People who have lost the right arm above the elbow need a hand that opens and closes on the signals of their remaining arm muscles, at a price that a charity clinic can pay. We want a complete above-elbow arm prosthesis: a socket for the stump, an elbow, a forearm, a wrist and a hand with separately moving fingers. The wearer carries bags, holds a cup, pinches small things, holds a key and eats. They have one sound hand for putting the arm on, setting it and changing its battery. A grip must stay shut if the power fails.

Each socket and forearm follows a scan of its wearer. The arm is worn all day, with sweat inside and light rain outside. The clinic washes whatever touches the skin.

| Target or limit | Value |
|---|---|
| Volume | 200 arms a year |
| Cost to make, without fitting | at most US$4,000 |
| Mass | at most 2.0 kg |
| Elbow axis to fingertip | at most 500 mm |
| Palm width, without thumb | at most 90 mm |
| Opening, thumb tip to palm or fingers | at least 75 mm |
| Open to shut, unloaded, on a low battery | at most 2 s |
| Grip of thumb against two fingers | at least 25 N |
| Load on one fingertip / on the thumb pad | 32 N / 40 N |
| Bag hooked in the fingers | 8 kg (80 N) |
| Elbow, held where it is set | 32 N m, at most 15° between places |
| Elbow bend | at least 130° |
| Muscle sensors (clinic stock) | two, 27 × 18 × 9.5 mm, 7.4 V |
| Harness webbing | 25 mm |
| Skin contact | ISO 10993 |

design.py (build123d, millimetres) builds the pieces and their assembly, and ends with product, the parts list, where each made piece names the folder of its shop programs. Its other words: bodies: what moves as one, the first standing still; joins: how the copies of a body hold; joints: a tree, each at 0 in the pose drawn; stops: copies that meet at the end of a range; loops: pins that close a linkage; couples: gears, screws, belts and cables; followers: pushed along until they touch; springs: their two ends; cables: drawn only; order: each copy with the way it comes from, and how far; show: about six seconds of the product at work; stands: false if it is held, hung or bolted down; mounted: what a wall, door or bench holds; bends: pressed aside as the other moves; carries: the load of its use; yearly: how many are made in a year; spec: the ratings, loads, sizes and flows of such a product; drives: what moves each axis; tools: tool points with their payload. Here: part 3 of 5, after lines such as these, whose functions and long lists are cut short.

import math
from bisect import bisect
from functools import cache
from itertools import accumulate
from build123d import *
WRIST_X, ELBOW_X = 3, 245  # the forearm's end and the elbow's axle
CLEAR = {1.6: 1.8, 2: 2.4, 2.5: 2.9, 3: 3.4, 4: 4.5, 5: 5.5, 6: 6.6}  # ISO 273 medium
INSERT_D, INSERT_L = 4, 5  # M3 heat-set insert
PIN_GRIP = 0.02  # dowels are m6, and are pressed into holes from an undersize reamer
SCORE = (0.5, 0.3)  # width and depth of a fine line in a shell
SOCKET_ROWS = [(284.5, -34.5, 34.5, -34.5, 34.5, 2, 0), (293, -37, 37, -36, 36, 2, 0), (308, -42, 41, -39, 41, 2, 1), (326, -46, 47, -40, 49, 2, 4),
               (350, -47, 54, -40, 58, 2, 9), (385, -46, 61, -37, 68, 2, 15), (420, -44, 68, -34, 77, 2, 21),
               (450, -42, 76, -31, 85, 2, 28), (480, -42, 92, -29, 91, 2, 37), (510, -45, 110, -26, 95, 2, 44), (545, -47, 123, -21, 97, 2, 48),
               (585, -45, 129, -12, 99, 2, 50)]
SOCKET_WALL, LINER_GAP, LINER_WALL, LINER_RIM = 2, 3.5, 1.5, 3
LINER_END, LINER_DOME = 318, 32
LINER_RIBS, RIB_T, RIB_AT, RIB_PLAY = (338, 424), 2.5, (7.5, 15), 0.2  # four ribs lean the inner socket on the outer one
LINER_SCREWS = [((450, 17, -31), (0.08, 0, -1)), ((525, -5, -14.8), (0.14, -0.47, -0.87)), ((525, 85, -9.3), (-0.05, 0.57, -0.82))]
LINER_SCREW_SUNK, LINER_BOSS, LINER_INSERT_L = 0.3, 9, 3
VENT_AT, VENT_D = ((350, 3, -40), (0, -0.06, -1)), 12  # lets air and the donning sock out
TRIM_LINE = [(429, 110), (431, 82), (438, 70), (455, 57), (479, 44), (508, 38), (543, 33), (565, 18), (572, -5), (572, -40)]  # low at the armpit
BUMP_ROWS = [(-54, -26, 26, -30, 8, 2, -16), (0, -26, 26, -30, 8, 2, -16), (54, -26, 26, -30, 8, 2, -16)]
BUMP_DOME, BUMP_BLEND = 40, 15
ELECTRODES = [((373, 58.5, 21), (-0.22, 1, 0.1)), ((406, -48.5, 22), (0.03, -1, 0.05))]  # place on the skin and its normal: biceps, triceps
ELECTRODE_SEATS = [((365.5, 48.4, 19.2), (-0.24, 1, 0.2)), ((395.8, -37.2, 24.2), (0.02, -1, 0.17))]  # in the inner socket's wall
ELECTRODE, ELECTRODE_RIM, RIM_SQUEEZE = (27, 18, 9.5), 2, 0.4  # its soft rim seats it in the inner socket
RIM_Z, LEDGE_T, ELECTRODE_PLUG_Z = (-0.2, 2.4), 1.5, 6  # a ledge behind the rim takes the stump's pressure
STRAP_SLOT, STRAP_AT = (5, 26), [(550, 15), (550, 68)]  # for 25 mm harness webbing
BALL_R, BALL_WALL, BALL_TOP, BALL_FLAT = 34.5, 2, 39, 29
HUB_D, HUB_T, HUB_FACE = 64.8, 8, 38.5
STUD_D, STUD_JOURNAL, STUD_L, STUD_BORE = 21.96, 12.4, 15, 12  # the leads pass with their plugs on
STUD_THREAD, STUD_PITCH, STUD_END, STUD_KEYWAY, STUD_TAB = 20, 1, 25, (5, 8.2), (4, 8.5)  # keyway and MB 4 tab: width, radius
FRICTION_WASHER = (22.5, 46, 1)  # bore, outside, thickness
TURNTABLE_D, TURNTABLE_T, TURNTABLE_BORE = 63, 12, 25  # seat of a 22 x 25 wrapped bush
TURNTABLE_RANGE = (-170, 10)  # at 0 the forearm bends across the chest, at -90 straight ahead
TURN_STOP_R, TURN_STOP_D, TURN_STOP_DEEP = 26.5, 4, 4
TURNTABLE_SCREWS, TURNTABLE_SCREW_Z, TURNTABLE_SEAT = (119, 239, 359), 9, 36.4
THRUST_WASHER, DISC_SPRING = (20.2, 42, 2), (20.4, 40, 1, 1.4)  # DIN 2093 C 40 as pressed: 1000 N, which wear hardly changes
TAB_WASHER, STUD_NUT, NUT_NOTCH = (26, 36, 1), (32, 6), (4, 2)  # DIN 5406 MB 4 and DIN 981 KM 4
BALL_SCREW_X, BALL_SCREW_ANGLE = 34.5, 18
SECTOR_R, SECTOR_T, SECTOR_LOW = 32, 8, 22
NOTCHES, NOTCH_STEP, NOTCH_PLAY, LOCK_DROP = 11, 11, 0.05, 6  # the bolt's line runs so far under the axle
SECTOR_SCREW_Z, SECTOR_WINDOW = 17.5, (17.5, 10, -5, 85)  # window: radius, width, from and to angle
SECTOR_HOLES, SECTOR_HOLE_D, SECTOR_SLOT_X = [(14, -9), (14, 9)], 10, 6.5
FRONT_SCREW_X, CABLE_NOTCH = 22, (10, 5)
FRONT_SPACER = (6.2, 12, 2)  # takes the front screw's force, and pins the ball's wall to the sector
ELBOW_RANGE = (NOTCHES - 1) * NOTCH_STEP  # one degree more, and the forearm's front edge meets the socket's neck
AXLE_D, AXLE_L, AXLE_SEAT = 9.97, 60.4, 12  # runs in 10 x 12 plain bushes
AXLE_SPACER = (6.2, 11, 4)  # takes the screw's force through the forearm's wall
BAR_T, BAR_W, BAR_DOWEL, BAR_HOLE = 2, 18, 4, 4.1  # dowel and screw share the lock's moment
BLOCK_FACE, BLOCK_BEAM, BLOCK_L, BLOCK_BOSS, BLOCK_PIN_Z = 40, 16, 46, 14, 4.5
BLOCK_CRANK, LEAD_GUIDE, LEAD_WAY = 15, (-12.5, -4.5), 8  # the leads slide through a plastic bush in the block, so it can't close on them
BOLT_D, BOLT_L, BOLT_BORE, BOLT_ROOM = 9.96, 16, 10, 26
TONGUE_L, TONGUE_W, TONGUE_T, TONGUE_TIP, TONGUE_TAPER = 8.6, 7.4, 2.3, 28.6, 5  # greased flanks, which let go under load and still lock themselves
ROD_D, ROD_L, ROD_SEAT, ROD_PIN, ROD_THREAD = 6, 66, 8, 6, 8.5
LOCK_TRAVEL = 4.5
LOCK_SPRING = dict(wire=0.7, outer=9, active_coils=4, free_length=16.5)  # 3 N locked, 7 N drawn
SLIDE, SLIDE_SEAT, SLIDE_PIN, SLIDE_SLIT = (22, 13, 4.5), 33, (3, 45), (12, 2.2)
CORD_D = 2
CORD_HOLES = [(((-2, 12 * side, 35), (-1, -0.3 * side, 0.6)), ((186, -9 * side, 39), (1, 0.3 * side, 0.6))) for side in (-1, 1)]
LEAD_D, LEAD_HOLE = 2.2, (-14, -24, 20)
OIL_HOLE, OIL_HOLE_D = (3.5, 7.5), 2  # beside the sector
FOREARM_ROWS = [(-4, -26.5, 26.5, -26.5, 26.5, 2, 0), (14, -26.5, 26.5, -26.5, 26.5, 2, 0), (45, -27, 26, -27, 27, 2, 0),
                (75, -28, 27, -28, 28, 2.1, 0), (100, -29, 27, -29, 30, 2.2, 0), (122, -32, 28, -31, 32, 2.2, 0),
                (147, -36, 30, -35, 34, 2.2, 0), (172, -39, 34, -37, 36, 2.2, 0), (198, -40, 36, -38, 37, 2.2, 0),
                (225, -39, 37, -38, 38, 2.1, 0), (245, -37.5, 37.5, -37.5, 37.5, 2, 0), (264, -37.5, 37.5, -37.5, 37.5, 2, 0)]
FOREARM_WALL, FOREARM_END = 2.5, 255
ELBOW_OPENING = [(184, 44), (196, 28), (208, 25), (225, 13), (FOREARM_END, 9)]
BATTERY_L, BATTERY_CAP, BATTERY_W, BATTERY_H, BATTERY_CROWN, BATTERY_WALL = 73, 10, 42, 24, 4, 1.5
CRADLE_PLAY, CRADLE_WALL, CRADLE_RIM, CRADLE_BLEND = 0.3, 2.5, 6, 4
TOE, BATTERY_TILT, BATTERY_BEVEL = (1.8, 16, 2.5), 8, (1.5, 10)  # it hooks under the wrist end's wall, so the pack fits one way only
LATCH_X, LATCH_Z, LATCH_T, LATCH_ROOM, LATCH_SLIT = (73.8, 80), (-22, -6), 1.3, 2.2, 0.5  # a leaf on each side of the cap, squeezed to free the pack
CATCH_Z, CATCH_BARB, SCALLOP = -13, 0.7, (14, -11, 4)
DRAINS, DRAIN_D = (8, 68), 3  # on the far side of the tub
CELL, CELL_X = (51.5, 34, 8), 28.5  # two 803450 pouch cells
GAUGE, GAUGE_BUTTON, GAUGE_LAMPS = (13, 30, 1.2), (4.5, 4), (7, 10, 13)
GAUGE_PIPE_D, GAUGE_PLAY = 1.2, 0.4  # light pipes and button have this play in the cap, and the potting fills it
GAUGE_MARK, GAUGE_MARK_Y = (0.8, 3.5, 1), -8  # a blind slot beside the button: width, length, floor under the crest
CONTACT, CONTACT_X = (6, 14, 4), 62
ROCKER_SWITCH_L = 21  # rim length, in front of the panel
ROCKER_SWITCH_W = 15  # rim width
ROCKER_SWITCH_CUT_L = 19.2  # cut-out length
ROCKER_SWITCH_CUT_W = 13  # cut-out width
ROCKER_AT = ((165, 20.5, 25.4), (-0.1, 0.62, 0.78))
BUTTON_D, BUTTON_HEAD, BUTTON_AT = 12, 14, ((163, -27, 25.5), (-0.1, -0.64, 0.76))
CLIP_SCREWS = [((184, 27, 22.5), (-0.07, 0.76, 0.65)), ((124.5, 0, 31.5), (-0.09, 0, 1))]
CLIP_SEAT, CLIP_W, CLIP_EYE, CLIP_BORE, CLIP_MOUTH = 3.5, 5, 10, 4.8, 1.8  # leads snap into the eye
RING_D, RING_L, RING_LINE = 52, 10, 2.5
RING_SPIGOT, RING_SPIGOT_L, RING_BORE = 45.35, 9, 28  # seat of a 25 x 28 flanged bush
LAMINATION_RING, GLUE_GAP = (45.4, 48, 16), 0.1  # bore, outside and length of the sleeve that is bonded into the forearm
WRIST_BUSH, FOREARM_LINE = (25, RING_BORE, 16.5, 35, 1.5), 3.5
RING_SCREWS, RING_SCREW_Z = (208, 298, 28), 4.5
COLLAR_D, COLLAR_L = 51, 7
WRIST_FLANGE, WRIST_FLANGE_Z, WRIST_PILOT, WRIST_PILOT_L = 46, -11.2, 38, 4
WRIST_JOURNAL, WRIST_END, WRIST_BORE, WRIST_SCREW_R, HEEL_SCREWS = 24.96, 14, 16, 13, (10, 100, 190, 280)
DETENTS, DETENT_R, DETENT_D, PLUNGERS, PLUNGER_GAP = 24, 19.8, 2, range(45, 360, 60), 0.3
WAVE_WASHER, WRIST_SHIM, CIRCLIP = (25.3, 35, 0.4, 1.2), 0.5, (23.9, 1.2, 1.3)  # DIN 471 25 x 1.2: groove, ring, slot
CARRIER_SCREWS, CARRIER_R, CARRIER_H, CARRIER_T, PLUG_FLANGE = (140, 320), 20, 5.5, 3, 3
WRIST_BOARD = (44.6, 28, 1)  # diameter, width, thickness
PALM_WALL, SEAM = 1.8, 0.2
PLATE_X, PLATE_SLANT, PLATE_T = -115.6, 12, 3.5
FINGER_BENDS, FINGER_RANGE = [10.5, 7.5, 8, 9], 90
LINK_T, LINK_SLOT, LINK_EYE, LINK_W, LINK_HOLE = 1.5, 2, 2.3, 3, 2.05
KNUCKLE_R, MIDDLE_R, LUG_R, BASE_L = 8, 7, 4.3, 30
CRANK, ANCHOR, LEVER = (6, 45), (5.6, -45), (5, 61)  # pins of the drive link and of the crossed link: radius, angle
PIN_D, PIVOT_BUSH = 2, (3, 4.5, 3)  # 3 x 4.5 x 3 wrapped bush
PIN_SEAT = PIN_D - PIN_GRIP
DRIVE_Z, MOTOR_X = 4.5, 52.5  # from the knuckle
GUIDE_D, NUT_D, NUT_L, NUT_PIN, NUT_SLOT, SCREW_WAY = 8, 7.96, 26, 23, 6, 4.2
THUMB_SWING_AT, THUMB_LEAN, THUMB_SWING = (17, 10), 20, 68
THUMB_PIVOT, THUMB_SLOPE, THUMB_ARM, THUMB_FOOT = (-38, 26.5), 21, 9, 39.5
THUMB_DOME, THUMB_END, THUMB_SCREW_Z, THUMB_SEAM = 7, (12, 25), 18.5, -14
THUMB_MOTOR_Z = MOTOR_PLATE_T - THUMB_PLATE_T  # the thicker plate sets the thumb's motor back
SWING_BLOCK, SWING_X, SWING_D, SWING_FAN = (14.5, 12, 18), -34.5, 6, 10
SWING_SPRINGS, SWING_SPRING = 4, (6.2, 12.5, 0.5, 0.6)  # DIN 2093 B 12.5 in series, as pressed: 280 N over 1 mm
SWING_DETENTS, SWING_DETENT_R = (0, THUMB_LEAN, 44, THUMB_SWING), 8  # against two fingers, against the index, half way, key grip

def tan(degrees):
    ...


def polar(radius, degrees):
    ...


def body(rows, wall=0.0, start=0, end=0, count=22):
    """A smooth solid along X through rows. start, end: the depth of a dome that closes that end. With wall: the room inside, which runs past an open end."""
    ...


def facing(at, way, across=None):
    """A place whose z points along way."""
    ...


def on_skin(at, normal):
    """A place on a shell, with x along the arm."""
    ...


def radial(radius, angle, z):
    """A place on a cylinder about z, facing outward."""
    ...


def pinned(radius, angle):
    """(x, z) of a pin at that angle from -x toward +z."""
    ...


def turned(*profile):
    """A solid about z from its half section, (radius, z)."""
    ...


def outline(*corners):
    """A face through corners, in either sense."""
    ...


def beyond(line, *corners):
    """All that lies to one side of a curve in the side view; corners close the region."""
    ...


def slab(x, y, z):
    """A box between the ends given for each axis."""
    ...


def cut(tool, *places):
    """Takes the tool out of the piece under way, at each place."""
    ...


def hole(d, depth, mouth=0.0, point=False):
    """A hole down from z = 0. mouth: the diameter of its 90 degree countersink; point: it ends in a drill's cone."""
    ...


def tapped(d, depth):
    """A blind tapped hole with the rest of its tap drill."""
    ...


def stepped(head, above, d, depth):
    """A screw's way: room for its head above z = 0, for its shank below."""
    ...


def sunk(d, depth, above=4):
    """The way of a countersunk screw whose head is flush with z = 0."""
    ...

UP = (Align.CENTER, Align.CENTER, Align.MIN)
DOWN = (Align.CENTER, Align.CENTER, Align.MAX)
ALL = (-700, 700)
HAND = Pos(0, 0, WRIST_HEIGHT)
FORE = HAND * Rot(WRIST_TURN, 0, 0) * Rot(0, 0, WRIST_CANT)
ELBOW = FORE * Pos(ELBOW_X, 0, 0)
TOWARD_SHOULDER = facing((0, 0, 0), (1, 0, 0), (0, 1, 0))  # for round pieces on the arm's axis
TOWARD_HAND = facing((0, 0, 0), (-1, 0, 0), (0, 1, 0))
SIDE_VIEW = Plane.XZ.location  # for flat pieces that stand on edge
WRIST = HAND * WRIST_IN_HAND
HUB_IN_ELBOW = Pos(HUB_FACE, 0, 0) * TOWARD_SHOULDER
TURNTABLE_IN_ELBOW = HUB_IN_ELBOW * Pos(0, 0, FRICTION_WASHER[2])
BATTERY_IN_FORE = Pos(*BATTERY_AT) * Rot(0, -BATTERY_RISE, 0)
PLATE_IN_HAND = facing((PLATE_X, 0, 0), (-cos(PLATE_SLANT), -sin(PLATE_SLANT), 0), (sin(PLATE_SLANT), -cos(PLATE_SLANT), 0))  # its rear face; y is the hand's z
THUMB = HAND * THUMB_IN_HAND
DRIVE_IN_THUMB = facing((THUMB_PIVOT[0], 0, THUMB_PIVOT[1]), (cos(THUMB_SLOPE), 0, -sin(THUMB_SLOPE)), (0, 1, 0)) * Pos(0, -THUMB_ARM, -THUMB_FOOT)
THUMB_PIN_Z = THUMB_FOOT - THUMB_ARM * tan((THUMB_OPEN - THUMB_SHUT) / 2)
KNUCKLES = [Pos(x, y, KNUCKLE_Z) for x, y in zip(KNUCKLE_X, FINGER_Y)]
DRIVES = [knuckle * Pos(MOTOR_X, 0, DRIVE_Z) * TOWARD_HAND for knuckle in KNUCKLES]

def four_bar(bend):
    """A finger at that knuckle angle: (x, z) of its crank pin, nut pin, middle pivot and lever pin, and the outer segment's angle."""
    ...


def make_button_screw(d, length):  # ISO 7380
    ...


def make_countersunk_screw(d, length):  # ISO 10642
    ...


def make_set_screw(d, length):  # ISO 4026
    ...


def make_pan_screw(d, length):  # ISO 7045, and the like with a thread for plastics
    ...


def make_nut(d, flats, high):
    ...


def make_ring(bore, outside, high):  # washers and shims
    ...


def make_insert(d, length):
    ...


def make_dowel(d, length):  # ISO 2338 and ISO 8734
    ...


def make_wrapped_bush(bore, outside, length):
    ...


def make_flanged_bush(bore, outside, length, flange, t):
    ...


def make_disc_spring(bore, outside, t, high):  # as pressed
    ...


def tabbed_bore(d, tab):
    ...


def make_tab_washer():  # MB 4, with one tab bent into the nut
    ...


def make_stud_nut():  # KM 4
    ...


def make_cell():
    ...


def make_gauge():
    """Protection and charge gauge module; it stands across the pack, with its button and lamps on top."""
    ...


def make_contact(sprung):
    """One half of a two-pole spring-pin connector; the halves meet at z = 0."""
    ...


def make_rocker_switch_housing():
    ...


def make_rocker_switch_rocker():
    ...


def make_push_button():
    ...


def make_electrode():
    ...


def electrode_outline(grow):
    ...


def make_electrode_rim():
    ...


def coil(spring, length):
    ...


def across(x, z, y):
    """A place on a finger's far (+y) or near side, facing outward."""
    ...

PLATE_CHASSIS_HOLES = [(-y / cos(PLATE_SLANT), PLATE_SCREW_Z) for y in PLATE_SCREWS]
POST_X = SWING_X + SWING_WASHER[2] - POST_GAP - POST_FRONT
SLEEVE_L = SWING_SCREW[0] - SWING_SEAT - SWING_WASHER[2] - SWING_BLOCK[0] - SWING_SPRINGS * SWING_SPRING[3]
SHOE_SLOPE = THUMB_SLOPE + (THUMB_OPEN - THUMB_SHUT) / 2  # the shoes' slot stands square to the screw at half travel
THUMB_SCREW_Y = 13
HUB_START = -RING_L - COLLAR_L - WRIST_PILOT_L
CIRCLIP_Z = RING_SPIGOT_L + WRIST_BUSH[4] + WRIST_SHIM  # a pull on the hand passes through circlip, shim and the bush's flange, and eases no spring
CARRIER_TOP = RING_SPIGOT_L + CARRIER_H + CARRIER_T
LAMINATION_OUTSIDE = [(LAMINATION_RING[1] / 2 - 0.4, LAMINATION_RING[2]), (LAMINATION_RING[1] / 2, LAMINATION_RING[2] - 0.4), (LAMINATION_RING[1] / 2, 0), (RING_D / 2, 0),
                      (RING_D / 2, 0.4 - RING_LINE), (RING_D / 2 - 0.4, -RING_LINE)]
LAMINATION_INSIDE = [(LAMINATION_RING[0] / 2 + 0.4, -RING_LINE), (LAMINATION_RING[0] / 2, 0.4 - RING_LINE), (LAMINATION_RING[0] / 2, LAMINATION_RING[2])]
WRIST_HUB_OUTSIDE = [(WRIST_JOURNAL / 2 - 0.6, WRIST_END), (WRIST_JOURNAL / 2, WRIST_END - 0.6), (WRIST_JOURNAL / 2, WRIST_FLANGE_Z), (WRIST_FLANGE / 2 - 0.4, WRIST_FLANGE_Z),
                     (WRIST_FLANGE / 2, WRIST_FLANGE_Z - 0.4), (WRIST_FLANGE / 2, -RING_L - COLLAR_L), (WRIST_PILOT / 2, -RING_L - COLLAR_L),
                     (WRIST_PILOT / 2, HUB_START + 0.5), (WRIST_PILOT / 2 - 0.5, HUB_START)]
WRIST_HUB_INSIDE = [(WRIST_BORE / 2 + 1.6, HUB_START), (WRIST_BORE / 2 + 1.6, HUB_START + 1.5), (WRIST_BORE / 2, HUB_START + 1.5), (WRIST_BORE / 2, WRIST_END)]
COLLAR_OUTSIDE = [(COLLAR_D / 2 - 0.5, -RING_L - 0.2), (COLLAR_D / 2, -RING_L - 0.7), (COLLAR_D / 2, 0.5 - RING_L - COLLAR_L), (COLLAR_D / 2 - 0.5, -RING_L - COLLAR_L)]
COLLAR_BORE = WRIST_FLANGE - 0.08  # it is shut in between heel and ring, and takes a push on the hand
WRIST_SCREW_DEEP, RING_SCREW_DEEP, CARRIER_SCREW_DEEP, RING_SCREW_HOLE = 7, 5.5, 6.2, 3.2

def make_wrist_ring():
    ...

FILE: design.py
def make_lamination_ring():
    """Its sleeve is bonded into the forearm and takes the wrist ring's spigot, so that no screw pulls on nylon."""
    with BuildPart() as ring:
        add(turned(*LAMINATION_OUTSIDE, *LAMINATION_INSIDE))
        cut(hole(RING_SCREW_HOLE, 3), *[radial(LAMINATION_RING[1] / 2, a, RING_SCREW_Z) for a in RING_SCREWS])
    return ring.part


def make_wrist_hub():
    with BuildPart() as hub:
        add(turned(*WRIST_HUB_OUTSIDE, *WRIST_HUB_INSIDE))
        cut(make_ring(CIRCLIP[0], 30, CIRCLIP[2]), Pos(0, 0, CIRCLIP_Z + CIRCLIP[1] - CIRCLIP[2]))
        with Locations((0, 0, WRIST_FLANGE_Z)), PolarLocations(DETENT_R, DETENTS):  # a click every 15 degrees
            Cone(0, DETENT_D / 2, DETENT_D / 2, align=DOWN, mode=Mode.SUBTRACT)
        cut(tapped(3, WRIST_SCREW_DEEP), *[facing((*polar(WRIST_SCREW_R, a), HUB_START), (0, 0, -1)) for a in HEEL_SCREWS])
    return hub.part


def make_wrist_collar():
    return turned(*COLLAR_OUTSIDE, (COLLAR_BORE / 2, -RING_L - COLLAR_L), (COLLAR_BORE / 2, -RING_L - 0.2))

def make_plug_carrier():
    with BuildPart() as carrier:
        with BuildSketch(Plane.XY.offset(RING_SPIGOT_L)):
            Circle(CARRIER_R + 2.2)
            Rectangle(60, 20, rotation=CARRIER_SCREWS[0], mode=Mode.INTERSECT)
        extrude(amount=CARRIER_H + CARRIER_T)
        with Locations(*[(*polar(CARRIER_R, a), CARRIER_TOP) for a in CARRIER_SCREWS]):
            Cylinder(2.1, PLUG_FLANGE, align=UP)  # posts of the wrist board
        with Locations((0, 0, RING_SPIGOT_L)):
            Cylinder(WRIST_BUSH[3] / 2 + 0.3, CARRIER_H, align=UP, mode=Mode.SUBTRACT)  # bridges the circlip
            Cylinder(6.15, 20, align=UP, mode=Mode.SUBTRACT)
            with Locations(*[polar(CARRIER_R, a) for a in CARRIER_SCREWS]):
                Cylinder(1.1, 20, align=UP, mode=Mode.SUBTRACT)
    return carrier.part


def make_wrist_board():
    with BuildPart() as board:
        with BuildSketch():
            Circle(WRIST_BOARD[0] / 2)
            Rectangle(*WRIST_BOARD[:2], mode=Mode.INTERSECT)
            with GridLocations(2 * CARRIER_R, 0, 2, 1):
                Circle(1.1, mode=Mode.SUBTRACT)
        extrude(amount=WRIST_BOARD[2])
    return board.part


# ================================================================ Battery
def pack_section(grow=0.0, depth=BATTERY_H):
    """Across the pack: a crowned top, whose crest is the origin."""
    half, crown = BATTERY_W / 2 + grow, (BATTERY_W**2 / 4 + BATTERY_CROWN**2) / (2 * BATTERY_CROWN)
    with BuildSketch() as shape:
        with Locations((0, -crown)):
            Circle(crown + grow)
        with Locations((0, -depth - grow)):
            Rectangle(2 * half, 50, align=(Align.CENTER, Align.MIN), mode=Mode.INTERSECT)
        fillet(shape.vertices(), max(2 + grow, 0.5))
    return Plane.YZ * shape.sketch.face()


def catches(grow=0.0):
    """The barbs on the cap's two latches, or the grooves for them. They go in on a ramp of 20 degrees, and hold on a square face."""
    y, barb = BATTERY_W / 2, CRADLE_PLAY + CATCH_BARB + 2 * grow
    top, low = CATCH_Z + grow, CATCH_Z - 0.5 - barb / tan(20)
    ridge = outline((y - 0.5, top), (y + barb, top), (y + barb, CATCH_Z - 0.5 - 5 * grow), (y, low - 5 * grow), (y - 0.5, low - 5 * grow))
    one = Solid.extrude(Plane.YZ.offset(LATCH_X[0] - 5 * grow) * ridge, (LATCH_X[1] - LATCH_X[0] + 10 * grow, 0, 0))
    return [one, one.mirror(Plane.XZ)]


TOE_TOP = TOE[2] + BATTERY_WALL - BATTERY_H


def make_battery_case():
    with BuildPart() as case:
        extrude(pack_section(), amount=BATTERY_L, dir=(1, 0, 0))
        fillet(case.faces().sort_by(Axis.X)[0].edges(), 1.2)
        extrude(Pos(BATTERY_WALL, 0, 0) * pack_section(-BATTERY_WALL), amount=BATTERY_L, dir=(1, 0, 0), mode=Mode.SUBTRACT)
        with BuildSketch(Plane.XZ):
            add(outline((1, TOE_TOP), (-TOE[0], TOE_TOP), (-TOE[0], TOE_TOP - TOE[2] + 1), (0, TOE_TOP - TOE[2]), (1, TOE_TOP - TOE[2])))
        extrude(amount=TOE[1] / 2, both=True)
        with Locations((CONTACT_X, 0, -BATTERY_H)):
            Box(*CONTACT, align=UP, mode=Mode.SUBTRACT)
    return case.part


GAUGE_AT = (BATTERY_L + 3.5, 0, -5)


def make_battery_cap():
    """Bonded all round into the case, with the gauge potted in it: the pack is watertight. Its latches lie outside its walls."""
    end, half = BATTERY_L + BATTERY_CAP, BATTERY_W / 2
    wall = half - LATCH_T - LATCH_ROOM
    with BuildPart() as room:
        extrude(Pos(BATTERY_L - 4, 0, 0) * pack_section(-BATTERY_WALL - 1.3), amount=BATTERY_CAP + 4 - BATTERY_WALL - 1, dir=(1, 0, 0))
        add(slab(ALL, (1.3 - wall, wall - 1.3), ALL), mode=Mode.INTERSECT)
    with BuildPart() as cap:
        extrude(Pos(BATTERY_L + SEAM, 0, 0) * pack_section(), amount=BATTERY_CAP - SEAM, dir=(1, 0, 0))
        fillet(cap.faces().sort_by(Axis.X)[-1].edges(), 1.8)
        with BuildSketch(Plane.XZ):  # clears the tub's end as the pack tilts
            add(outline((end, BATTERY_BEVEL[1] - BATTERY_H), (end - BATTERY_BEVEL[0], -BATTERY_H), (end, -BATTERY_H)))
        extrude(amount=BATTERY_W, both=True, mode=Mode.SUBTRACT)
        for side in (-1, 1):
            cut(slab((BATTERY_L, LATCH_X[1] + LATCH_SLIT), sorted((side * wall, side * BATTERY_W)), (LATCH_Z[0], LATCH_Z[1] + LATCH_SLIT)))
            add(slab(LATCH_X, sorted((side * (half - LATCH_T), side * half)), LATCH_Z))
        add(catches())
        extrude(Pos(BATTERY_L - 4, 0, 0) * pack_section(-BATTERY_WALL - 0.1), amount=4 + SEAM, dir=(1, 0, 0))  # spigot in the case
        cut(room.part)
        with Locations(GAUGE_AT):
            with Locations((0, -1, 0)):
                Box(GAUGE_BUTTON[0] + GAUGE_PLAY, GAUGE_BUTTON[1] + GAUGE_PLAY, 8, align=UP, mode=Mode.SUBTRACT)
            with Locations(*[(0, y, -1) for y in GAUGE_LAMPS]):
                Cylinder((GAUGE_PIPE_D + GAUGE_PLAY) / 2, 8, align=UP, mode=Mode.SUBTRACT)
        with Locations((GAUGE_AT[0], GAUGE_MARK_Y, 0)):
            Box(*GAUGE_MARK, align=DOWN, mode=Mode.SUBTRACT)
    return cap.part


# ================================================================ Forearm and elbow lock
WRIST_IN_FORE = FORE.inverse() * WRIST
BAR_OUT = AXLE_L / 2 + BAR_T
BLOCK_PIN_X = -BLOCK_FACE - BLOCK_BEAM / 2
ROD_START = TONGUE_TIP + TONGUE_L + BOLT_L - ROD_SEAT
SLIDE_PIN_X = ELBOW_X - ROD_START - ROD_L + ROD_PIN
SIDE_SCREW_Y, AXLE_SCREW_Y = (-39, 35.5), BAR_OUT + AXLE_SPACER[2]
ROCKER_IN_FORE, BUTTON_IN_FORE, *CLIPS_IN_FORE = [on_skin(*spot) for spot in (ROCKER_AT, BUTTON_AT, *CLIP_SCREWS)]
PANEL_T = 2


def make_forearm():
    """Shaped anew for each wearer."""
    pack_l, floor = BATTERY_L + BATTERY_CAP, BATTERY_H + CRADLE_PLAY
    with BuildPart() as cradle:  # raised rim and tub round the battery
        extrude(Pos(-CRADLE_RIM, 0, -CRADLE_WALL - 2.5) * pack_section(CRADLE_WALL, BATTERY_H - 5), amount=pack_l + CRADLE_RIM + CRADLE_WALL, dir=(1, 0, 0))
        fillet(cradle.faces().sort_by(Axis.X)[0].edges(), 4)
        fillet(cradle.faces().sort_by(Axis.X)[-1].edges(), 2)
    with BuildPart() as room:
        add(body(FOREARM_ROWS, FOREARM_WALL))
        cut(slab((-20, 24), ALL, ALL))
        cut(cradle.part, BATTERY_IN_FORE)
        cut(slab((186, 300), (BAR_OUT + 0.1, 60), ALL))  # flats for the side bars
        cut(slab((186, 300), (-60, -BAR_OUT - 0.1), ALL))
        cut(slab((SLIDE_PIN_X - SLIDE_SLIT[0] - 1, SLIDE_PIN_X + SLIDE[0]), (-9, 9), (SLIDE_SEAT - 2.5, 50)))  # under the slide
        cut(slab((-13, 13), (-10, 10), (-PANEL_T, 10)), ROCKER_IN_FORE)
        cut(hole(19, 10), BUTTON_IN_FORE * Pos(0, 0, 10 - PANEL_T))
        cut(hole(6, CLIP_SEAT + 1), *[place * Pos(0, 0, 1) for place in CLIPS_IN_FORE])
    with BuildPart() as forearm:
        add(body(FOREARM_ROWS))
        add(BATTERY_IN_FORE * cradle.part)
        fillet(forearm.edges(Select.NEW), CRADLE_BLEND)
        cut(room.part)
        with BuildSketch(Plane(BATTERY_IN_FORE).offset(-floor)):  # battery pocket
            with Locations((pack_l / 2, 0)):
                RectangleRounded(pack_l + 2 * CRADLE_PLAY, BATTERY_W + 2 * CRADLE_PLAY, 1)
        extrude(amount=40, mode=Mode.SUBTRACT)
        with BuildSketch(Plane(BATTERY_IN_FORE * SIDE_VIEW)):  # room to tilt the pack about its toe
            add(outline((1, TOE_TOP), (-CRADLE_PLAY, TOE_TOP), (-CRADLE_PLAY + TOE_TOP * tan(BATTERY_TILT), 0), (1, 0)))
        extrude(amount=BATTERY_W / 2 + CRADLE_PLAY, both=True, mode=Mode.SUBTRACT)
        cut(slab((-TOE[0] - CRADLE_PLAY, 1), (-TOE[1] / 2 - CRADLE_PLAY, TOE[1] / 2 + CRADLE_PLAY), (TOE_TOP - TOE[2] - 0.5, TOE_TOP + 0.1)), BATTERY_IN_FORE)
        with BuildSketch(Plane(BATTERY_IN_FORE * SIDE_VIEW)):  # finger scallops at the latches
            with Locations((pack_l + CRADLE_PLAY, SCALLOP[1])):
                RectangleRounded(SCALLOP[0], 30, SCALLOP[2], align=(Align.MAX, Align.MIN))
        extrude(amount=BATTERY_W, both=True, mode=Mode.SUBTRACT)
        cut(hole(DRAIN_D, 12), *[BATTERY_IN_FORE * across(x, DRAIN_D / 2 + 0.1 - floor, BATTERY_W / 2 + 11) for x in DRAINS])
        for groove in catches(0.1):
            cut(groove, BATTERY_IN_FORE)
        with Locations(BATTERY_IN_FORE * Pos(CONTACT_X, 0, -BATTERY_H)):
            Box(*CONTACT, align=DOWN, mode=Mode.SUBTRACT)
        with BuildSketch(Plane.XZ):  # elbow opening
            with BuildLine():
                FilletPolyline(*ELBOW_OPENING, (FOREARM_END, -50), radius=8)
                Polyline((FOREARM_END, -50), (300, -50), (300, ELBOW_OPENING[0][1]), ELBOW_OPENING[0])
            make_face()
        extrude(amount=50, both=True, mode=Mode.SUBTRACT)
        bore, outside, long = LAMINATION_RING
        cut(turned((0, -20), (40, -20), (40, 0), (outside / 2 + GLUE_GAP, 0), (outside / 2 + GLUE_GAP, long + 0.3), (bore / 2 + 0.3, long + 0.3), (bore / 2 + 0.3, 24), (0, 24)), WRIST_IN_FORE)
        cut(make_ring(2 * (FOREARM_ROWS[0][2] - SCORE[1]), 60, SCORE[0]), WRIST_IN_FORE * Pos(0, 0, FOREARM_LINE))  # the line round its end
        cut(stepped(6.2, 3, CLEAR[3], 4), *[WRIST_IN_FORE * radial(RING_D / 2, a, RING_SCREW_Z) for a in RING_SCREWS])
        for side, y in zip((-1, 1), SIDE_SCREW_Y):
            cut(hole(AXLE_SPACER[1] + 0.2, 11), across(ELBOW_X, 0, side * (AXLE_SCREW_Y + 5)))
            cut(sunk(4, 8), across(ELBOW_X + BLOCK_PIN_X, BLOCK_PIN_Z, y))
        cut(hole(CORD_D + 1, 16), *[facing(*mouth) for _, mouth in CORD_HOLES])
        with BuildSketch(Plane.XY.offset(SLIDE_SEAT)):  # the slide's seat
            with Locations((SLIDE_PIN_X - 3.5 + (SLIDE[0] - LOCK_TRAVEL) / 2, 0)):
                RectangleRounded(SLIDE[0] + LOCK_TRAVEL + 1, SLIDE[1] + 0.6, 2.3)
        extrude(amount=8, mode=Mode.SUBTRACT)
        with BuildSketch(Plane.XY.offset(SLIDE_SEAT)):  # its slot ends the bolt's travel
            with Locations((SLIDE_PIN_X - LOCK_TRAVEL / 2, 0)):
                SlotCenterToCenter(LOCK_TRAVEL - 0.3, SLIDE_PIN[0] + 0.4)
            with Locations((SLIDE_PIN_X - SLIDE_SLIT[0] / 2, 0)):
                SlotOverall(*SLIDE_SLIT)
        extrude(amount=6, both=True, mode=Mode.SUBTRACT)
        with Locations(ROCKER_IN_FORE):  # the rocker switch's seat and cut-out
            Box(ROCKER_SWITCH_L + 0.4, ROCKER_SWITCH_W + 0.4, 8, align=UP, mode=Mode.SUBTRACT)
            Box(ROCKER_SWITCH_CUT_L + 0.2, ROCKER_SWITCH_CUT_W, 6, align=DOWN, mode=Mode.SUBTRACT)
        cut(stepped(BUTTON_HEAD + 0.4, 5, BUTTON_D + 0.2, 6), BUTTON_IN_FORE)
        cut(hole(17, 4), BUTTON_IN_FORE * Pos(0, 0, -PANEL_T))  # seat of its nut
        cut(stepped(4.6, 4, CLEAR[2], CLIP_SEAT), *CLIPS_IN_FORE)
    return forearm.part


@cache
def make_lead_clip():
    with BuildPart() as clip:
        with BuildSketch(Plane.YZ):
            Rectangle(CLIP_W, CLIP_EYE, align=(Align.CENTER, Align.MAX))
            with Locations((0, -CLIP_EYE)):
                Circle(CLIP_BORE / 2 + 1.2)
                Circle(CLIP_BORE / 2, mode=Mode.SUBTRACT)
                Rectangle(CLIP_MOUTH, CLIP_BORE, align=(Align.CENTER, Align.MAX), mode=Mode.SUBTRACT)
        extrude(amount=CLIP_W / 2, both=True)
        cut(hole(1.7, CLIP_EYE))
    return clip.part


@cache
def make_side_bar():
    with BuildPart() as bar:
        with BuildSketch():
            with Locations((-BLOCK_FACE - BLOCK_BEAM, 0)):
                RectangleRounded(BLOCK_FACE + BLOCK_BEAM, BAR_W, 2, align=(Align.MIN, Align.CENTER))
            with Locations((-5, 0)):
                SlotCenterToCenter(10, BAR_W)
            Circle(3.1, mode=Mode.SUBTRACT)
            with Locations((BLOCK_PIN_X, BLOCK_PIN_Z)):
                Circle(BAR_HOLE / 2, mode=Mode.SUBTRACT)
            with Locations((BLOCK_PIN_X, -BLOCK_PIN_Z)):
                Circle(BAR_DOWEL / 2, mode=Mode.SUBTRACT)
        extrude(amount=BAR_T)
    return bar.part


BLOCK_SCREW_DEEP, BLOCK_DOWEL_DEEP = 13.5, 9


def block_outline():
    """From the front: a beam between the side bars, cranked down to the bolt, so that it passes cords and front screw at full bend."""
    top, low = BLOCK_BOSS / 2 - LOCK_DROP, -BLOCK_BOSS / 2 - LOCK_DROP
    half = [(BLOCK_CRANK + top - BAR_W / 2, top), (BLOCK_CRANK, BAR_W / 2), (AXLE_L / 2, BAR_W / 2), (AXLE_L / 2, -BAR_W / 2), (BLOCK_CRANK - low - BAR_W / 2, -BAR_W / 2), (BLOCK_CRANK, low)]
    with BuildSketch() as front:
        add(outline(*half, *[(-y, z) for y, z in half[::-1]]))
        fillet([v for v in front.vertices() if abs(v.X) < AXLE_L / 2 - 1], 5.5)
    return Plane.YZ.offset(-BLOCK_FACE) * front.sketch.face()


def make_lock_block():
    with BuildPart() as block:
        extrude(block_outline(), amount=BLOCK_BEAM, dir=(-1, 0, 0))
        face = facing((-BLOCK_FACE, 0, -LOCK_DROP), (1, 0, 0))
        add(face * hole(BLOCK_BOSS - 0.6, BLOCK_L))  # guides the rod close to the slide's pin
        cut(hole(LEAD_WAY, BLOCK_BEAM, LEAD_WAY + 1), facing((-BLOCK_FACE, *LEAD_GUIDE), (1, 0, 0)))
        cut(hole(BOLT_BORE, BOLT_ROOM, BOLT_BORE + 0.8), face)
        cut(hole(ROD_D + 0.1, BLOCK_L), face)
        for y in (-AXLE_L / 2, AXLE_L / 2):
            cut(tapped(4, BLOCK_SCREW_DEEP), across(BLOCK_PIN_X, BLOCK_PIN_Z, y))
            cut(hole(BAR_DOWEL - PIN_GRIP, BLOCK_DOWEL_DEEP, point=True), across(BLOCK_PIN_X, -BLOCK_PIN_Z, y))
    return block.part


BOLT_OUTSIDE = [(BOLT_D / 2 - 0.4, TONGUE_L + BOLT_L), (BOLT_D / 2, TONGUE_L + BOLT_L - 0.4), (BOLT_D / 2, TONGUE_L)]
BOLT_SOCKET, BOLT_PIN = ROD_D + 0.05, 4  # the rod stands on the socket's flat floor; a cross pin, so far above it, clocks the tongue


def tongue_outline(play=0.0):
    """From its tip along +y."""
    tip, root = TONGUE_T / 2 + play, TONGUE_T / 2 + play + TONGUE_L * tan(TONGUE_TAPER)
    return outline((-tip, 0), (tip, 0), (root, TONGUE_L), (-root, TONGUE_L))


def make_lock_bolt():
    with BuildPart() as bolt:
        add(turned((0, TONGUE_L + BOLT_L), *BOLT_OUTSIDE, (0, TONGUE_L)))
        extrude(Plane.YZ * tongue_outline(), amount=TONGUE_W / 2, both=True)
        cut(hole(BOLT_SOCKET, ROD_SEAT), Pos(0, 0, TONGUE_L + BOLT_L))
        cut(hole(PIN_D + 0.05, BOLT_D), radial(BOLT_D / 2, 0, TONGUE_L + BOLT_L - ROD_SEAT + BOLT_PIN))
    return bolt.part


def make_lock_rod():
    with BuildPart() as rod:
        Cylinder(ROD_D / 2, ROD_L, align=UP)
        cut(hole(SLIDE_PIN[0], ROD_D), radial(ROD_D / 2, 90, ROD_L - ROD_PIN))
        cut(hole(PIN_SEAT, ROD_D), radial(ROD_D / 2, 0, BOLT_PIN))
        cut(tapped(3, ROD_THREAD), Pos(0, 0, ROD_L))  # for the pin's set screw
    return rod.part


LOCK_SPRING_L = BLOCK_FACE + BOLT_ROOM - TONGUE_TIP - TONGUE_L - BOLT_L


def make_lock_spring():
    return coil(LOCK_SPRING, LOCK_SPRING_L)


def make_lock_slide():
    with BuildPart() as slide:
        with BuildSketch():
            with Locations((SLIDE[0] / 2 - 3.5, 0)):
                RectangleRounded(*SLIDE[:2], 2)
        extrude(amount=SLIDE[2])
        fillet(slide.faces().sort_by(Axis.Z)[-1].edges(), 1.5)
        Cylinder(SLIDE_PIN[0] / 2 + 0.1, SLIDE[2] - 1.2, align=UP, mode=Mode.SUBTRACT)
    return slide.part


# ================================================================ Elbow and turntable
SECTOR_TAIL = HUB_FACE - HUB_T
SECTOR_SCREW_DEEP, FRONT_SCREW_DEEP, AXLE_SCREW_DEEP, RIM_SCREW_DEEP = 9.6, 7.6, 11.5, 6
AXLE_OUTSIDE = [(AXLE_D / 2 - 0.5, AXLE_L / 2), (AXLE_D / 2, AXLE_L / 2 - 0.5), (AXLE_D / 2, 0.5 - AXLE_L / 2), (AXLE_D / 2 - 0.5, -AXLE_L / 2)]
ELBOW_HUB_OUTSIDE = [(STUD_THREAD / 2 - 0.8, STUD_END), (STUD_THREAD / 2, STUD_END - 0.8), (STUD_THREAD / 2, STUD_JOURNAL), (STUD_D / 2 - 0.5, STUD_JOURNAL),
                     (STUD_D / 2, STUD_JOURNAL - 0.5), (STUD_D / 2, 0), (HUB_D / 2, 0), (HUB_D / 2, 0.5 - HUB_T), (HUB_D / 2 - 0.5, -HUB_T)]
KEYWAY_FROM = FRICTION_WASHER[2] + TURNTABLE_T - 0.5
TURNTABLE_OUTSIDE = [(TURNTABLE_D / 2 - 0.8, TURNTABLE_T), (TURNTABLE_D / 2, TURNTABLE_T - 0.8), (TURNTABLE_D / 2, 0)]
TURNTABLE_INSIDE = [(TURNTABLE_BORE / 2 + 0.5, 0), (TURNTABLE_BORE / 2, 0.5), (TURNTABLE_BORE / 2, TURNTABLE_T)]
TURN_STOP_ANGLE, TURN_STOP_SEAT, SECTOR_SCREW_MOUTH = 270, 5.5, 11.6


def sector_outline():
    """In the side view, about the axle."""
    low = pinned(SECTOR_R, -2 * NOTCH_STEP)
    with BuildSketch() as side:
        with BuildLine():
            ThreePointArc(low, pinned(SECTOR_R, 45), (0, SECTOR_R))
            Polyline((0, SECTOR_R), (SECTOR_TAIL, SECTOR_R), (SECTOR_TAIL, -SECTOR_LOW), (0, -SECTOR_LOW), low)
        make_face()
        with Locations((SECTOR_TAIL, 0)):  # the leads leave the stud here
            SlotCenterToCenter(2 * CABLE_NOTCH[1], CABLE_NOTCH[0], mode=Mode.SUBTRACT)
        r, wide, first, last = SECTOR_WINDOW
        SlotArc(Edge.make_circle(r, start_angle=180 - last, end_angle=180 - first), wide, mode=Mode.SUBTRACT)
    return side.sketch.face()


def make_lock_sector():
    with BuildPart() as sector:
        extrude(sector_outline(), amount=SECTOR_T, dir=(0, 0, 1))
        with BuildSketch():
            Circle(AXLE_SEAT / 2)
            with Locations(*SECTOR_HOLES):
                Circle(SECTOR_HOLE_D / 2)
            with Locations(*[Rot(0, 0, -k * NOTCH_STEP) * Pos(-TONGUE_TIP, -LOCK_DROP) * Rot(0, 0, 90) for k in range(NOTCHES)]):
                add(tongue_outline(NOTCH_PLAY))
                Circle(TONGUE_T / 2 + NOTCH_PLAY)
        extrude(amount=SECTOR_T, mode=Mode.SUBTRACT)
        cut(tapped(5, SECTOR_SCREW_DEEP), *[facing((SECTOR_TAIL, side * SECTOR_SCREW_Z, SECTOR_T / 2), (1, 0, 0)) for side in (-1, 1)])
        cut(tapped(6, FRONT_SCREW_DEEP), facing((FRONT_SCREW_X, SECTOR_R, SECTOR_T / 2), (0, 1, 0)))
    return sector.part


def make_axle():
    with BuildPart() as axle:
        add(turned((0, AXLE_L / 2), *AXLE_OUTSIDE, (0, -AXLE_L / 2)))
        cut(tapped(6, AXLE_SCREW_DEEP), *[facing((0, 0, side * AXLE_L / 2), (0, 0, side)) for side in (-1, 1)])
    return axle.part


def make_elbow_hub():
    with BuildPart() as hub:
        add(turned((STUD_BORE / 2, STUD_END), *ELBOW_HUB_OUTSIDE, (STUD_BORE / 2, -HUB_T)))
        with BuildSketch(Plane.YZ.offset(STUD_KEYWAY[1])):
            SlotCenterPoint((0, STUD_END), (0, KEYWAY_FROM), STUD_KEYWAY[0])
        extrude(amount=STUD_D, mode=Mode.SUBTRACT)
        cut(hole(CLEAR[5], HUB_T, SECTOR_SCREW_MOUTH), *[Pos(0, side * SECTOR_SCREW_Z, 0) for side in (-1, 1)])
        cut(hole(TURN_STOP_D - PIN_GRIP, TURN_STOP_SEAT, point=True), Pos(*polar(TURN_STOP_R, TURN_STOP_ANGLE)))
        cut(tapped(2.5, RIM_SCREW_DEEP), radial(HUB_D / 2, BALL_SCREW_ANGLE, BALL_SCREW_X - HUB_FACE))
    return hub.part


def make_friction_washer():
    return make_ring(*FRICTION_WASHER)


def make_thrust_washer():
    """Its tab lies in the stud's keyway, so the turntable's drag never reaches spring or nut."""
    bore, outside, t = THRUST_WASHER
    with BuildPart() as washer:
        with BuildSketch():
            Circle(outside / 2)
            add(tabbed_bore(bore, STUD_KEYWAY[0] - 0.2), mode=Mode.SUBTRACT)
        extrude(amount=t)
    return washer.part


def stop_track():
    with BuildSketch() as track:
        SlotArc(Edge.make_circle(TURN_STOP_R, start_angle=TURN_STOP_ANGLE + TURNTABLE_RANGE[0], end_angle=TURN_STOP_ANGLE + TURNTABLE_RANGE[1]), TURN_STOP_D + 0.2)
    return track.sketch.face()


def make_turntable():
    with BuildPart() as plate:
        add(turned(*TURNTABLE_OUTSIDE, *TURNTABLE_INSIDE))
        extrude(stop_track(), amount=TURN_STOP_DEEP, dir=(0, 0, 1), mode=Mode.SUBTRACT)
        cut(tapped(3, RIM_SCREW_DEEP), *[radial(TURNTABLE_D / 2, a, TURNTABLE_SCREW_Z) for a in TURNTABLE_SCREWS])
    return plate.part


def capsule(radius, top):
    with BuildPart() as shape:
        with BuildSketch(Plane.XY):
            with BuildLine():
                CenterArc((0, 0), radius, 90, 90)
                Polyline((-radius, 0), (top, 0), (top, radius), (0, radius))
            make_face()
        revolve(axis=Axis.X)
    return shape.part


def stop_lugs():
    """The side bars lie against them at full bend."""
    return [Rot(0, ELBOW_RANGE, 0) * slab((-30, -6), sorted((side * (BALL_FLAT - 1), side * (BAR_OUT - 0.2))), (BAR_W / 2, 22)) for side in (-1, 1)]


def make_elbow_ball():
    inner = BALL_R - BALL_WALL
    with BuildPart() as room:
        add(capsule(inner, BALL_TOP + 1))
        cut(slab((-20, 21), (BALL_FLAT - 3, 40), ALL))  # behind the flats
        cut(slab((-20, 21), (-40, 3 - BALL_FLAT), ALL))
        cut(slab((13, SECTOR_TAIL - 1), (-8, 8), (SECTOR_R + 0.05, 40)))  # pad round the front screw
        cut(hole(18, 20), *[facing((0, side * (BALL_FLAT - 7), 0), (0, -side, 0)) for side in (-1, 1)])  # bush bosses
    with BuildPart() as ball:
        add(capsule(BALL_R, BALL_TOP))
        add(slab((FOREARM_END - ELBOW_X, 20), (-10, 10), (-BALL_R - 3, 4 - inner)) & capsule(BALL_R + 3, BALL_TOP))  # the forearm's rim stops here
        cut(room.part)
        with BuildSketch(Plane.XZ.offset(BALL_FLAT)) as flats:  # for the side bars
            with Locations((18, 0)):
                RectangleRounded(60, 60, 16, align=(Align.MAX, Align.CENTER))
        extrude(amount=10, mode=Mode.SUBTRACT)
        extrude(Pos(0, 2 * BALL_FLAT + 10) * Plane.XZ.offset(BALL_FLAT).from_local_coords(flats.sketch_local), amount=10, dir=(0, -1, 0), mode=Mode.SUBTRACT)
        add([lug & capsule(BALL_R, BALL_TOP) for lug in stop_lugs()])
        cut(hole(AXLE_SEAT, 80), across(0, 0, 40))
        with BuildSketch(Plane.XY.offset(-10)):  # slot over the sector
            SlotCenterPoint((-20, 0), (SECTOR_SLOT_X, 0), SECTOR_T + 0.6)
        extrude(amount=50, mode=Mode.SUBTRACT)
        cut(hole(FRONT_SPACER[1] + 0.2, 6), Pos(FRONT_SCREW_X, 0, BALL_R + 2))
        cut(stepped(5.2, 3, CLEAR[2.5], 4), TOWARD_SHOULDER * radial(BALL_R - 0.2, BALL_SCREW_ANGLE, BALL_SCREW_X))
        cut(hole(CORD_D + 1, 16), *[facing(*mouth) for mouth, _ in CORD_HOLES])
        cut(hole(LEAD_WAY, 8), facing(Vector(LEAD_HOLE).normalized() * (BALL_R + 2), LEAD_HOLE))
        cut(hole(OIL_HOLE_D, 6), Pos(*OIL_HOLE, BALL_R))
    return ball.part


# ================================================================ Socket
TURNTABLE_IN_FORE = Pos(ELBOW_X, 0, 0) * TURNTABLE_IN_ELBOW
BUMP_PLACES, ELECTRODE_PLACES, LINER_SCREW_PLACES = ([on_skin(*spot) for spot in spots] for spots in (ELECTRODES, ELECTRODE_SEATS, LINER_SCREWS))
LINER_BOSSES = [place * Pos(0, 0, -SOCKET_WALL - RIB_PLAY) for place in LINER_SCREW_PLACES]
LINER_ROWS = [(LINER_END, *SOCKET_ROWS[4][1:]), *SOCKET_ROWS[5:]]
LINER_INSET = SOCKET_WALL + LINER_GAP


def past_trim(by=0.0):
    return beyond([(x + by, z + by) for x, z in TRIM_LINE], (620, -40), (620, 115))


@cache
def socket_skin():
    return body(SOCKET_ROWS)


def make_outer_socket():
    """Shaped anew for each wearer."""
    with BuildPart() as room:
        add(body(SOCKET_ROWS, SOCKET_WALL))
        add([place * body(BUMP_ROWS, SOCKET_WALL, BUMP_DOME, BUMP_DOME) for place in BUMP_PLACES])
        cut(slab(ALL, ALL, (-20, TURNTABLE_T + 2)), TURNTABLE_IN_FORE)
    with BuildPart() as socket:
        add(socket_skin())
        for place in BUMP_PLACES:  # swellings over the electrodes
            add(place * body(BUMP_ROWS, 0, BUMP_DOME, BUMP_DOME))
            fillet(socket.edges(Select.NEW), BUMP_BLEND)
        cut(room.part)
        cut(past_trim())
        cut(turned((0, -2), (TURNTABLE_D / 2 + 0.1, -2), (TURNTABLE_D / 2 + 0.1, TURNTABLE_T), (TURNTABLE_D / 2 - 3, TURNTABLE_T), (TURNTABLE_D / 2 - 3, 16), (0, 16)), TURNTABLE_IN_FORE)
        cut(stepped(6.2, 4, CLEAR[3], 7), *[TURNTABLE_IN_FORE * radial(TURNTABLE_SEAT, a, TURNTABLE_SCREW_Z) for a in TURNTABLE_SCREWS])
        cut(stepped(6.2, 2, CLEAR[3], 4), *[place * Pos(0, 0, -LINER_SCREW_SUNK) for place in LINER_SCREW_PLACES])
        cut(hole(VENT_D, 12), on_skin(*VENT_AT) * Pos(0, 0, 2))
        strap_slots()
    return socket.part


def strap_slots():
    with BuildPart() as slots:
        with BuildSketch(Plane.XY.offset(20)):
            with Locations(*STRAP_AT):
                SlotOverall(STRAP_SLOT[1], STRAP_SLOT[0], rotation=90)
        extrude(amount=-60)
    cut(slots.part)

def make_inner_socket():
    """Shaped anew for each wearer; three screws free it for washing."""
    with BuildPart() as ribs:
        add([Pos(0, *RIB_AT) * Rot(angle, 0, 0) * slab(LINER_RIBS, (-RIB_T / 2, RIB_T / 2), (-80, 80)) for angle in (-45, 45)])
        add(on_skin(*VENT_AT) * hole(VENT_D + 4, 9))
        add([place * hole(LINER_BOSS, 8) for place in LINER_SCREW_PLACES])
        add(body(SOCKET_ROWS, SOCKET_WALL + RIB_PLAY), mode=Mode.INTERSECT)
    with BuildPart() as liner:
        add(socket_skin() & past_trim())  # its rim lies on the outer socket's edge
        add(body(LINER_ROWS, LINER_INSET, start=LINER_DOME))
        cut(past_trim(LINER_RIM))
        add(ribs.part)
        with BuildSketch(*[Plane(place).offset(RIM_Z[1] + LEDGE_T) for place in ELECTRODE_PLACES]):
            add(electrode_outline(ELECTRODE_RIM + LEDGE_T))
        extrude(amount=-8)
        cut(body(LINER_ROWS, LINER_INSET + LINER_WALL, start=LINER_DOME + 0.5))
        for grow, top in ((ELECTRODE_RIM - RIM_SQUEEZE, RIM_Z[1]), (0.3, ELECTRODE[2])):
            with BuildSketch(*[Plane(place).offset(top) for place in ELECTRODE_PLACES]):
                add(electrode_outline(grow))
            extrude(amount=-top - 6, mode=Mode.SUBTRACT)
        cut(hole(INSERT_D, LINER_INSERT_L + 1.7), *[place * Pos(0, 0, 1) for place in LINER_BOSSES])
        cut(hole(VENT_D, 12), on_skin(*VENT_AT))
        strap_slots()
    return liner.part


# ================================================================ Where the pieces lie
def along_y(y, frame=Location()):
    """A place in a frame's side view, at y and facing +y."""
    return frame * across(0, 0, 1) * Pos(0, 0, y - 1)


def on_edge(y):
    """For a flat piece in the side view whose far face lies at y."""
    return Pos(0, y, 0) * SIDE_VIEW


def at_pin(frame, pin):
    return frame * Pos(pin[0], 0, pin[1])


def spanning(frame, a, b):
    """A link's place from pin a to pin b."""
    return at_pin(frame, a) * Rot(0, -math.degrees(math.atan2(b[1] - a[1], b[0] - a[0])), 0) * on_edge(LINK_T / 2)


def under(x, y, z):
    """A place in the hand that faces its back."""
    return HAND * facing((x, y, z), (0, 0, -1))


FLIP, SIDES = Rot(180, 0, 0), (-1, 1)
CRANK_PINS, NUT_PINS, MIDDLES, LEVER_PINS, OUTER_ANGLES = zip(*[four_bar(bend) for bend in FINGER_BENDS])
MOUNT_AT = [HAND * knuckle for knuckle in KNUCKLES]
BASE_AT = [frame * Rot(0, bend, 0) for frame, bend in zip(MOUNT_AT, FINGER_BENDS)]
OUTER_AT = [at_pin(frame, pin) * Rot(0, angle, 0) for frame, pin, angle in zip(MOUNT_AT, MIDDLES, OUTER_ANGLES)]
PIVOT_AT = MOUNT_AT + [frame * Pos(-BASE_L, 0, 0) for frame in BASE_AT]
CRANK_PIN_AT, LEVER_PIN_AT = ([at_pin(frame, pin) for frame, pin in zip(MOUNT_AT, pins)] for pins in (CRANK_PINS, LEVER_PINS))
ANCHOR_AT = [at_pin(frame, pinned(*ANCHOR)) for frame in MOUNT_AT]
MOTOR_AT = [HAND * drive for drive in DRIVES] + [THUMB * DRIVE_IN_THUMB]
GEARBOX_AT = [*MOTOR_AT[:4], MOTOR_AT[4] * Pos(0, 0, THUMB_MOTOR_Z)]
NUT_AT = [frame * Pos(0, 0, z - NUT_PIN) for frame, z in zip(MOTOR_AT, [MOTOR_X - x for x, _ in NUT_PINS] + [THUMB_PIN_Z])]
NUT_PIN_AT = [frame * facing((0, 0, NUT_PIN), (1, 0, 0)) for frame in NUT_AT]
PLATE = HAND * PLATE_IN_HAND
POST = HAND * Pos(POST_X, *THUMB_SWING_AT) * TOWARD_SHOULDER
BLOCK = THUMB * Pos(SWING_X, 0, 0) * TOWARD_SHOULDER
SLEEVE_AT = BLOCK * Pos(0, 0, -SWING_BLOCK[0]) * FLIP
SWING_SPRING_AT = [SLEEVE_AT * Pos(0, 0, SLEEVE_L + (k + 1 - k % 2) * SWING_SPRING[3]) * Rot(180 * (1 - k % 2), 0, 0) for k in range(SWING_SPRINGS)]
THUMB_JOINT = at_pin(THUMB, THUMB_PIVOT)
SHOE_AT = THUMB * Pos((DRIVE_IN_THUMB * Pos(0, 0, THUMB_PIN_Z)).position) * Rot(0, 90 + SHOE_SLOPE, 0)  # x runs along the slot
BATTERY = FORE * BATTERY_IN_FORE
BOLT = ELBOW * Pos(-TONGUE_TIP, 0, -LOCK_DROP) * TOWARD_HAND
ROD = ELBOW * Pos(-ROD_START, 0, -LOCK_DROP) * TOWARD_HAND
SLIDE_AT = FORE * Pos(SLIDE_PIN_X, 0, SLIDE_SEAT + 0.2)
HUB, TURNTABLE = ELBOW * HUB_IN_ELBOW, ELBOW * TURNTABLE_IN_ELBOW
PLUNGER_AT = [*[WRIST * Pos(*polar(DETENT_R, a), WRIST_FLANGE_Z + PLUNGER_GAP) * FLIP for a in PLUNGERS],
              POST * Pos(0, -SWING_DETENT_R, SWING_X - POST_X + PLUNGER_GAP) * FLIP]
PLATE_SCREW_AT = [PLATE * Pos(x, y, PLATE_T) for x, y in PLATE_CHASSIS_HOLES]
WRIST_BOARD_AT = WRIST * Pos(0, 0, CARRIER_TOP + PLUG_FLANGE) * Rot(0, 0, CARRIER_SCREWS[1])
RING_SCREW_AT = [WRIST * radial(RING_D / 2, a, RING_SCREW_Z) for a in RING_SCREWS]
BALL_SCREW_AT = ELBOW * TOWARD_SHOULDER * radial(BALL_R - 0.2, BALL_SCREW_ANGLE, BALL_SCREW_X)
TURNTABLE_SCREW_AT = [TURNTABLE * radial(TURNTABLE_SEAT, a, TURNTABLE_SCREW_Z) for a in TURNTABLE_SCREWS]
LINER_SCREW_AT = [FORE * place * Pos(0, 0, -LINER_SCREW_SUNK) for place in LINER_SCREW_PLACES]
ELECTRODE_AT = [FORE * place for place in ELECTRODE_PLACES]
CLIP_AT = [FORE * place * Rot(0, 0, 90) for place in CLIPS_IN_FORE]
THUMB_SCREW_AT = MOTOR_AT[4] * facing((0, THUMB_SCREW_Y, THUMB_SCREW_Z), (0, 1, 0))

if __name__ == "__main__":
    assembly = Compound(children=[
        FORE * make_outer_socket(),  # Outer socket-1
        FORE * make_inner_socket(),  # Inner socket-1
        *[FORE * place * make_insert(3, LINER_INSERT_L) for place in LINER_BOSSES],  # Liner insert
        *[place * make_button_screw(3, 5) for place in LINER_SCREW_AT],  # Liner screw
        *[place * make_electrode() for place in ELECTRODE_AT],  # Electrode
        *[place * make_electrode_rim() for place in ELECTRODE_AT],  # Electrode rim
        TURNTABLE * make_turntable(),  # Turntable-1
        *[place * make_button_screw(3, 10) for place in TURNTABLE_SCREW_AT],  # Turntable screw
        TURNTABLE * Pos(0, 0, 1) * make_wrapped_bush(22, TURNTABLE_BORE, 10),  # Turntable bush-1
        HUB * make_friction_washer(),  # Friction washer-1
        TURNTABLE * Pos(0, 0, TURNTABLE_T) * make_thrust_washer(),  # Thrust washer-1
        TURNTABLE * Pos(0, 0, TURNTABLE_T + THRUST_WASHER[2]) * make_disc_spring(*DISC_SPRING),  # Disc spring-1
        TURNTABLE * Pos(0, 0, TURNTABLE_T + THRUST_WASHER[2] + DISC_SPRING[3]) * make_tab_washer(),  # Tab washer-1
        TURNTABLE * Pos(0, 0, TURNTABLE_T + THRUST_WASHER[2] + DISC_SPRING[3] + TAB_WASHER[2]) * make_stud_nut(),  # Stud nut-1
        HUB * make_elbow_hub(),  # Elbow hub-1
        HUB * Pos(*polar(TURN_STOP_R, TURN_STOP_ANGLE), -TURN_STOP_SEAT) * make_dowel(TURN_STOP_D, 10),  # Turntable stop-1
        ELBOW * on_edge(SECTOR_T / 2) * make_lock_sector(),  # Lock sector-1
        *[HUB * Pos(0, side * SECTOR_SCREW_Z, -0.2) * make_countersunk_screw(5, 16) for side in SIDES],  # Sector screw
        along_y(-SECTOR_T / 2, ELBOW) * make_wrapped_bush(10, AXLE_SEAT, SECTOR_T),  # Sector bush-1
        ELBOW * make_elbow_ball(),  # Elbow ball-1
        ELBOW * Pos(FRONT_SCREW_X, 0, BALL_R - 0.5) * make_pan_screw(6, 8),  # Front screw-1
        ELBOW * Pos(FRONT_SCREW_X, 0, SECTOR_R) * make_ring(*FRONT_SPACER),  # Front spacer-1
        BALL_SCREW_AT * make_button_screw(2.5, 6),  # Ball screw-1
        *[ELBOW * across(0, 0, side * BALL_FLAT) * make_flanged_bush(10, AXLE_SEAT, 7, 18, 1) for side in SIDES],  # Elbow bush
        along_y(0, ELBOW) * make_axle(),  # Axle-1
        *[ELBOW * across(0, 0, side * AXLE_SCREW_Y) * make_button_screw(6, 16) for side in SIDES],  # Axle screw
        *[ELBOW * across(0, 0, side * BAR_OUT) * make_ring(*AXLE_SPACER) for side in SIDES],  # Axle spacer
        *[ELBOW * on_edge(y) * make_side_bar() for y in (-AXLE_L / 2, BAR_OUT)],  # Side bar
        ELBOW * make_lock_block(),  # Lock block-1
        ELBOW * facing((-BLOCK_FACE, *LEAD_GUIDE), (1, 0, 0)) * make_flanged_bush(6, LEAD_WAY, BLOCK_BEAM + 1, 12, 1),  # Lead bush-1
        *[ELBOW * across(BLOCK_PIN_X, -BLOCK_PIN_Z, side * (BAR_OUT - 10)) * make_dowel(BAR_DOWEL, 10) for side in SIDES],  # Bar dowel
        *[ELBOW * across(BLOCK_PIN_X, BLOCK_PIN_Z, y) * make_countersunk_screw(4, 16) for y in SIDE_SCREW_Y],  # Bar screw
        BOLT * make_lock_bolt(),  # Lock bolt-1
        ROD * make_lock_rod(),  # Lock rod-1
        ROD * radial(-4, 0, BOLT_PIN) * make_dowel(PIN_D, 8),  # Bolt pin-1
        BOLT * Pos(0, 0, TONGUE_L + BOLT_L) * make_lock_spring(),  # Lock spring-1
        SLIDE_AT * Pos(0, 0, SLIDE[2] - 1.2 - SLIDE_PIN[1]) * make_dowel(*SLIDE_PIN),  # Slide pin-1
        ROD * Pos(0, 0, ROD_L - ROD_PIN + SLIDE_PIN[0] / 2 + 4) * make_set_screw(3, 4),  # Rod screw-1
        SLIDE_AT * make_lock_slide(),  # Lock slide-1
        FORE * make_forearm(),  # Forearm-1
        FORE * ROCKER_IN_FORE * make_rocker_switch_housing(),  # Power switch-1
        FORE * ROCKER_IN_FORE * make_rocker_switch_rocker(),  # Rocker-1
        FORE * BUTTON_IN_FORE * make_push_button(),  # Mode button-1
        FORE * BUTTON_IN_FORE * Pos(0, 0, -PANEL_T - 2) * make_nut(BUTTON_D, 14, 2),  # Button nut-1
        *[place * Pos(0, 0, -CLIP_SEAT) * make_lead_clip() for place in CLIP_AT],  # Lead clip
        *[place * make_pan_screw(2.2, 9.5) for place in CLIP_AT],  # Clip screw
        BATTERY * make_battery_case(),  # Battery case-1
        BATTERY * make_battery_cap(),  # Battery cap-1
        *[BATTERY * Pos(CELL_X, 0, BATTERY_WALL - BATTERY_H + k * CELL[2]) * make_cell() for k in range(2)],  # Cell
        BATTERY * Pos(GAUGE_AT) * make_gauge(),  # Gauge module-1
        BATTERY * Pos(CONTACT_X, 0, -BATTERY_H) * FLIP * make_contact(False),  # Pack contact-1
        BATTERY * Pos(CONTACT_X, 0, -BATTERY_H) * make_contact(True),  # Cradle contact-1
        WRIST * make_wrist_ring(),  # Wrist ring-1
        WRIST * make_lamination_ring(),  # Lamination ring-1
        *[place * make_button_screw(3, 8) for place in RING_SCREW_AT],  # Ring screw
